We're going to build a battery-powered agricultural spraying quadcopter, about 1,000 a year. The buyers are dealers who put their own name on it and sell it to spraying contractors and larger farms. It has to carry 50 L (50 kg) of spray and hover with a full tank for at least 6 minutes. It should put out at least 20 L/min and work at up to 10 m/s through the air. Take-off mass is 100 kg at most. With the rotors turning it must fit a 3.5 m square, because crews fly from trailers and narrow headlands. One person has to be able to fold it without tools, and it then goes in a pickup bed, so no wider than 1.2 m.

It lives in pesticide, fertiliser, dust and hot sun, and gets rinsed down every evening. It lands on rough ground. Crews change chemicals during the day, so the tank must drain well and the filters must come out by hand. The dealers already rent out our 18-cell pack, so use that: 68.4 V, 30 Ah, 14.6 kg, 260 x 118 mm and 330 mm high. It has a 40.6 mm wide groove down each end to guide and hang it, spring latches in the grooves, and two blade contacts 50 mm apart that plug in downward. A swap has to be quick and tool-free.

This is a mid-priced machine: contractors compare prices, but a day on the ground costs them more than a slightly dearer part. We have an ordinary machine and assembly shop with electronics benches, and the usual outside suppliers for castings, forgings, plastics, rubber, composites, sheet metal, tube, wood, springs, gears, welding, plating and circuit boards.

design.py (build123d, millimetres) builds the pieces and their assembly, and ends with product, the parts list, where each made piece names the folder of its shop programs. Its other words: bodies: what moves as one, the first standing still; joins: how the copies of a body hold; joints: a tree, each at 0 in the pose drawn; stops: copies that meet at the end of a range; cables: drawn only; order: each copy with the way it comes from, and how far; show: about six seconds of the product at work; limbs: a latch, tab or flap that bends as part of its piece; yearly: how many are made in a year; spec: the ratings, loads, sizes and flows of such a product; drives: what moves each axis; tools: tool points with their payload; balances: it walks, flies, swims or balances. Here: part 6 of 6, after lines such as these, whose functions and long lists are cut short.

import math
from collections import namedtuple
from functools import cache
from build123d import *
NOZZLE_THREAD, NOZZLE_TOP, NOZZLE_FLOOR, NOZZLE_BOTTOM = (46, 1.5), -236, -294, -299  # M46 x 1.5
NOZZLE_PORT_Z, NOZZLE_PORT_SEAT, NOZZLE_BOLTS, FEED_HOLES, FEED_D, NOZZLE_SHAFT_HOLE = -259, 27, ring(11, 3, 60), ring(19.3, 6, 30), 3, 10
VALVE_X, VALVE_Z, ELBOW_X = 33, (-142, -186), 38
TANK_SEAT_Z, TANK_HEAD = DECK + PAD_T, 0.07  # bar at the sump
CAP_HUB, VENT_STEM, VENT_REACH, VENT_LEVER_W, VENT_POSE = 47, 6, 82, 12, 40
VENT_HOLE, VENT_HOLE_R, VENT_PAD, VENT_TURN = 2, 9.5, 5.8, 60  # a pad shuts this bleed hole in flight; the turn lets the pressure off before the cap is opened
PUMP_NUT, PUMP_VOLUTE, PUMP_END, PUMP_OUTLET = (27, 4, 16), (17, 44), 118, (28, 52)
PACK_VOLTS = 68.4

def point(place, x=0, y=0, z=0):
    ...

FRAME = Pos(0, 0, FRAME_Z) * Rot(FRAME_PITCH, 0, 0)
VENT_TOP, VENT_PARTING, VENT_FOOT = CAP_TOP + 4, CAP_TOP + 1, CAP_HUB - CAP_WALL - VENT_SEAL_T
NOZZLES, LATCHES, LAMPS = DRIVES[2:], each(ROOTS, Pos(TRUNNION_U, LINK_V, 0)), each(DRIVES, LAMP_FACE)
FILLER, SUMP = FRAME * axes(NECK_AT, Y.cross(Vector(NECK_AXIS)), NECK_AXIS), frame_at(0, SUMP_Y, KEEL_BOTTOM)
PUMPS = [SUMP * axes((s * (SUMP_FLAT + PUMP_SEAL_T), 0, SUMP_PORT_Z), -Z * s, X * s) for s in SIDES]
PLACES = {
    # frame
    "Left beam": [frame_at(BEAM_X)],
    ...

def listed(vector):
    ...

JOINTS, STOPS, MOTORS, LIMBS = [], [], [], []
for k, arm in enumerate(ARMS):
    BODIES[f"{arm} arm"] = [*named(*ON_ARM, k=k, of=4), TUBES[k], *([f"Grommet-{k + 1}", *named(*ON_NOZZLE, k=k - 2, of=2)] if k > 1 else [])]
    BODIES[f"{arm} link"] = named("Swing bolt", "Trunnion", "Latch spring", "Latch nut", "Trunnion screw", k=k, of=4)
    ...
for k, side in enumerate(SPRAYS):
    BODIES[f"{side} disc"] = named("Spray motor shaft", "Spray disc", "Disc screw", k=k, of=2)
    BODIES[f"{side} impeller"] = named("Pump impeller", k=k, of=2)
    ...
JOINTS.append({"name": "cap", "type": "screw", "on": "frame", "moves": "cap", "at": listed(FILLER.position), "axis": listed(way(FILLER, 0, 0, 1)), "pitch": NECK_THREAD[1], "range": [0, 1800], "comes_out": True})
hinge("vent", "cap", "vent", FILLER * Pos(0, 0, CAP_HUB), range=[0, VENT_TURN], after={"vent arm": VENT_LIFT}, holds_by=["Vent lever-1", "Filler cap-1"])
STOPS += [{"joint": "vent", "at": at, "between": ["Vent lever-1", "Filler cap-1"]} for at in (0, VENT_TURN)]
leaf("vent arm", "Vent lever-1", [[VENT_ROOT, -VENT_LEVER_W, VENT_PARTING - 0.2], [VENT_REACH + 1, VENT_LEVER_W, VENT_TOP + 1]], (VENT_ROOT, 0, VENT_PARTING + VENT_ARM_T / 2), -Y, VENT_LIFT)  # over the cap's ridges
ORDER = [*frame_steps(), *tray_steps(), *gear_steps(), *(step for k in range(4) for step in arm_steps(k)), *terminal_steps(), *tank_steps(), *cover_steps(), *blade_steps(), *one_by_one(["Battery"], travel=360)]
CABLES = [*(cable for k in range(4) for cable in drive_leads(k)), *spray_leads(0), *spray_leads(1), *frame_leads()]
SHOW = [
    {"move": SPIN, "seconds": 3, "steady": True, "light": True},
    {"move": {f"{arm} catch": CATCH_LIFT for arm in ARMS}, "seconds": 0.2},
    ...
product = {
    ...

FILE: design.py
    "joints": JOINTS,
    "stops": STOPS,
    "limbs": LIMBS,
    "drives": MOTORS,
    "tools": [{"on": "Tank-1", "at": listed(point(FRAME, 0, -70, 0)), "payload_kg": 50}],
    "balances": True,

    # 68.4 V rail: battery (own switch, fuse and protection; 220 A in hover, 560 A for seconds), 600 A socket, 35 mm2 silicone leads, two bus bars.
    #   Each speed controller (50 A in hover, 136 A at peak torque) has its own 8 AWG pair from the bars, and three 10 AWG phase leads to its stator;
    #   all its leads end in plugs under its lid. These pairs are unfused, as is usual: a blown fuse would drop the aircraft.
    #   Each bar has four studs; the main lug lies alone on the first, straight on the copper, and every nut has a conical spring washer.
    #   Supply, throttle and nozzle leads part at inline plugs just inside each arm's tube; pumps and flow meter have plugs outside the covers.
    #   A 30 A fuse on a stud of the plus bar guards the distribution board (17 A) and its feed. The board has a ceramic fuse (breaking 1500 A) for each nozzle
    #   motor (5.3 A), each pump motor (2.2 A) and each half of the power module; those motors hold their own drivers.
    # 12 V accessory rail: the power module's 6 A half, hub board, and a fuse each for camera, dome sensor, front radar, radio and trunk lead; on the
    #   distribution board a fuse each for terrain radar, flow meter and positioning receiver, which feeds both antennas by coax.
    #   Each arm lamp takes 12 V, 0.06 A from its speed controller.
    # 12 V flight rail: the power module's 2 A half, with the accessory rail as reserve, each through a diode. It feeds only the 5 V regulator (1 A)
    #   of the flight controller.
    # Signals: each speed controller has a throttle line of its own (PWM). The sensors share one CAN bus (250 kbit/s); pumps, nozzles and flow meter another (125 kbit/s).
    # Battery watch: the pack's gauge sends voltage, current, charge, cell voltages and temperature over four data pins in the socket, the "battery" lead
    #   and the sensors' CAN bus. Apart from that, the power module gives the rail's voltage (1:30) through the hub board to an analogue input
    #   of the flight controller. It warns the pilot by radio at 30% of charge, returns at 20% and lands at 10%, or at 3.4 V a cell.
    # All three boards are coated. Their plugs are sealed (JST JWPF), but for five greased locking ones (JST XA) at 12 V or less: on a board, only plugs
    #   with the same pin-out fit each other's sockets. Lug barrels are sleeved, and leads are sealed into the bays' grommets with silicone.
    # No brakes, encoders or stop button: the radio disarms the drives, and the battery's switch cuts them.
    "cables": CABLES,
    "order": ORDER,
    "show": SHOW,
    "spec": {
        "grams": 48600,
        "volts": PACK_VOLTS,
        "loads": [
            {"in": "Tank-1", "bar": TANK_HEAD}, {"in": "Filler cap-1", "bar": 0.02},  # it breathes: the liquid's own head, and the valve's setting
            {"on": "Hub plate-3", "newtons": 440, "way": [0, 0, 1]},  # full thrust on the longest arm
        ],
        "flows": [
            {"of": "water", "bar": TANK_HEAD, "in": listed(point(SUMP)), "out": listed(point(PUMPS[0], 0, PUMP_OUTLET[1] - 3, PUMP_OUTLET[0])), "bore": 6},
            {"of": "water", "bar": 1, "in": listed(point(NOZZLES[0], ELBOW_X, 0, NOZZLE_PORT_Z + 18)), "out": listed(point(NOZZLES[0], *FEED_HOLES[0], NOZZLE_BOTTOM)), "bore": 2.5},
            {"of": "air", "bar": 0.005, "in": listed(point(PLACES["Vent lever"][0], 13.5, 0, CAP_HUB + 1)), "out": listed(point(FILLER, z=VENT_FOOT - 8)), "open": {"vent": VENT_TURN}, "shut": {"vent": 0}, "bore": 1.5},
        ],
    },
}
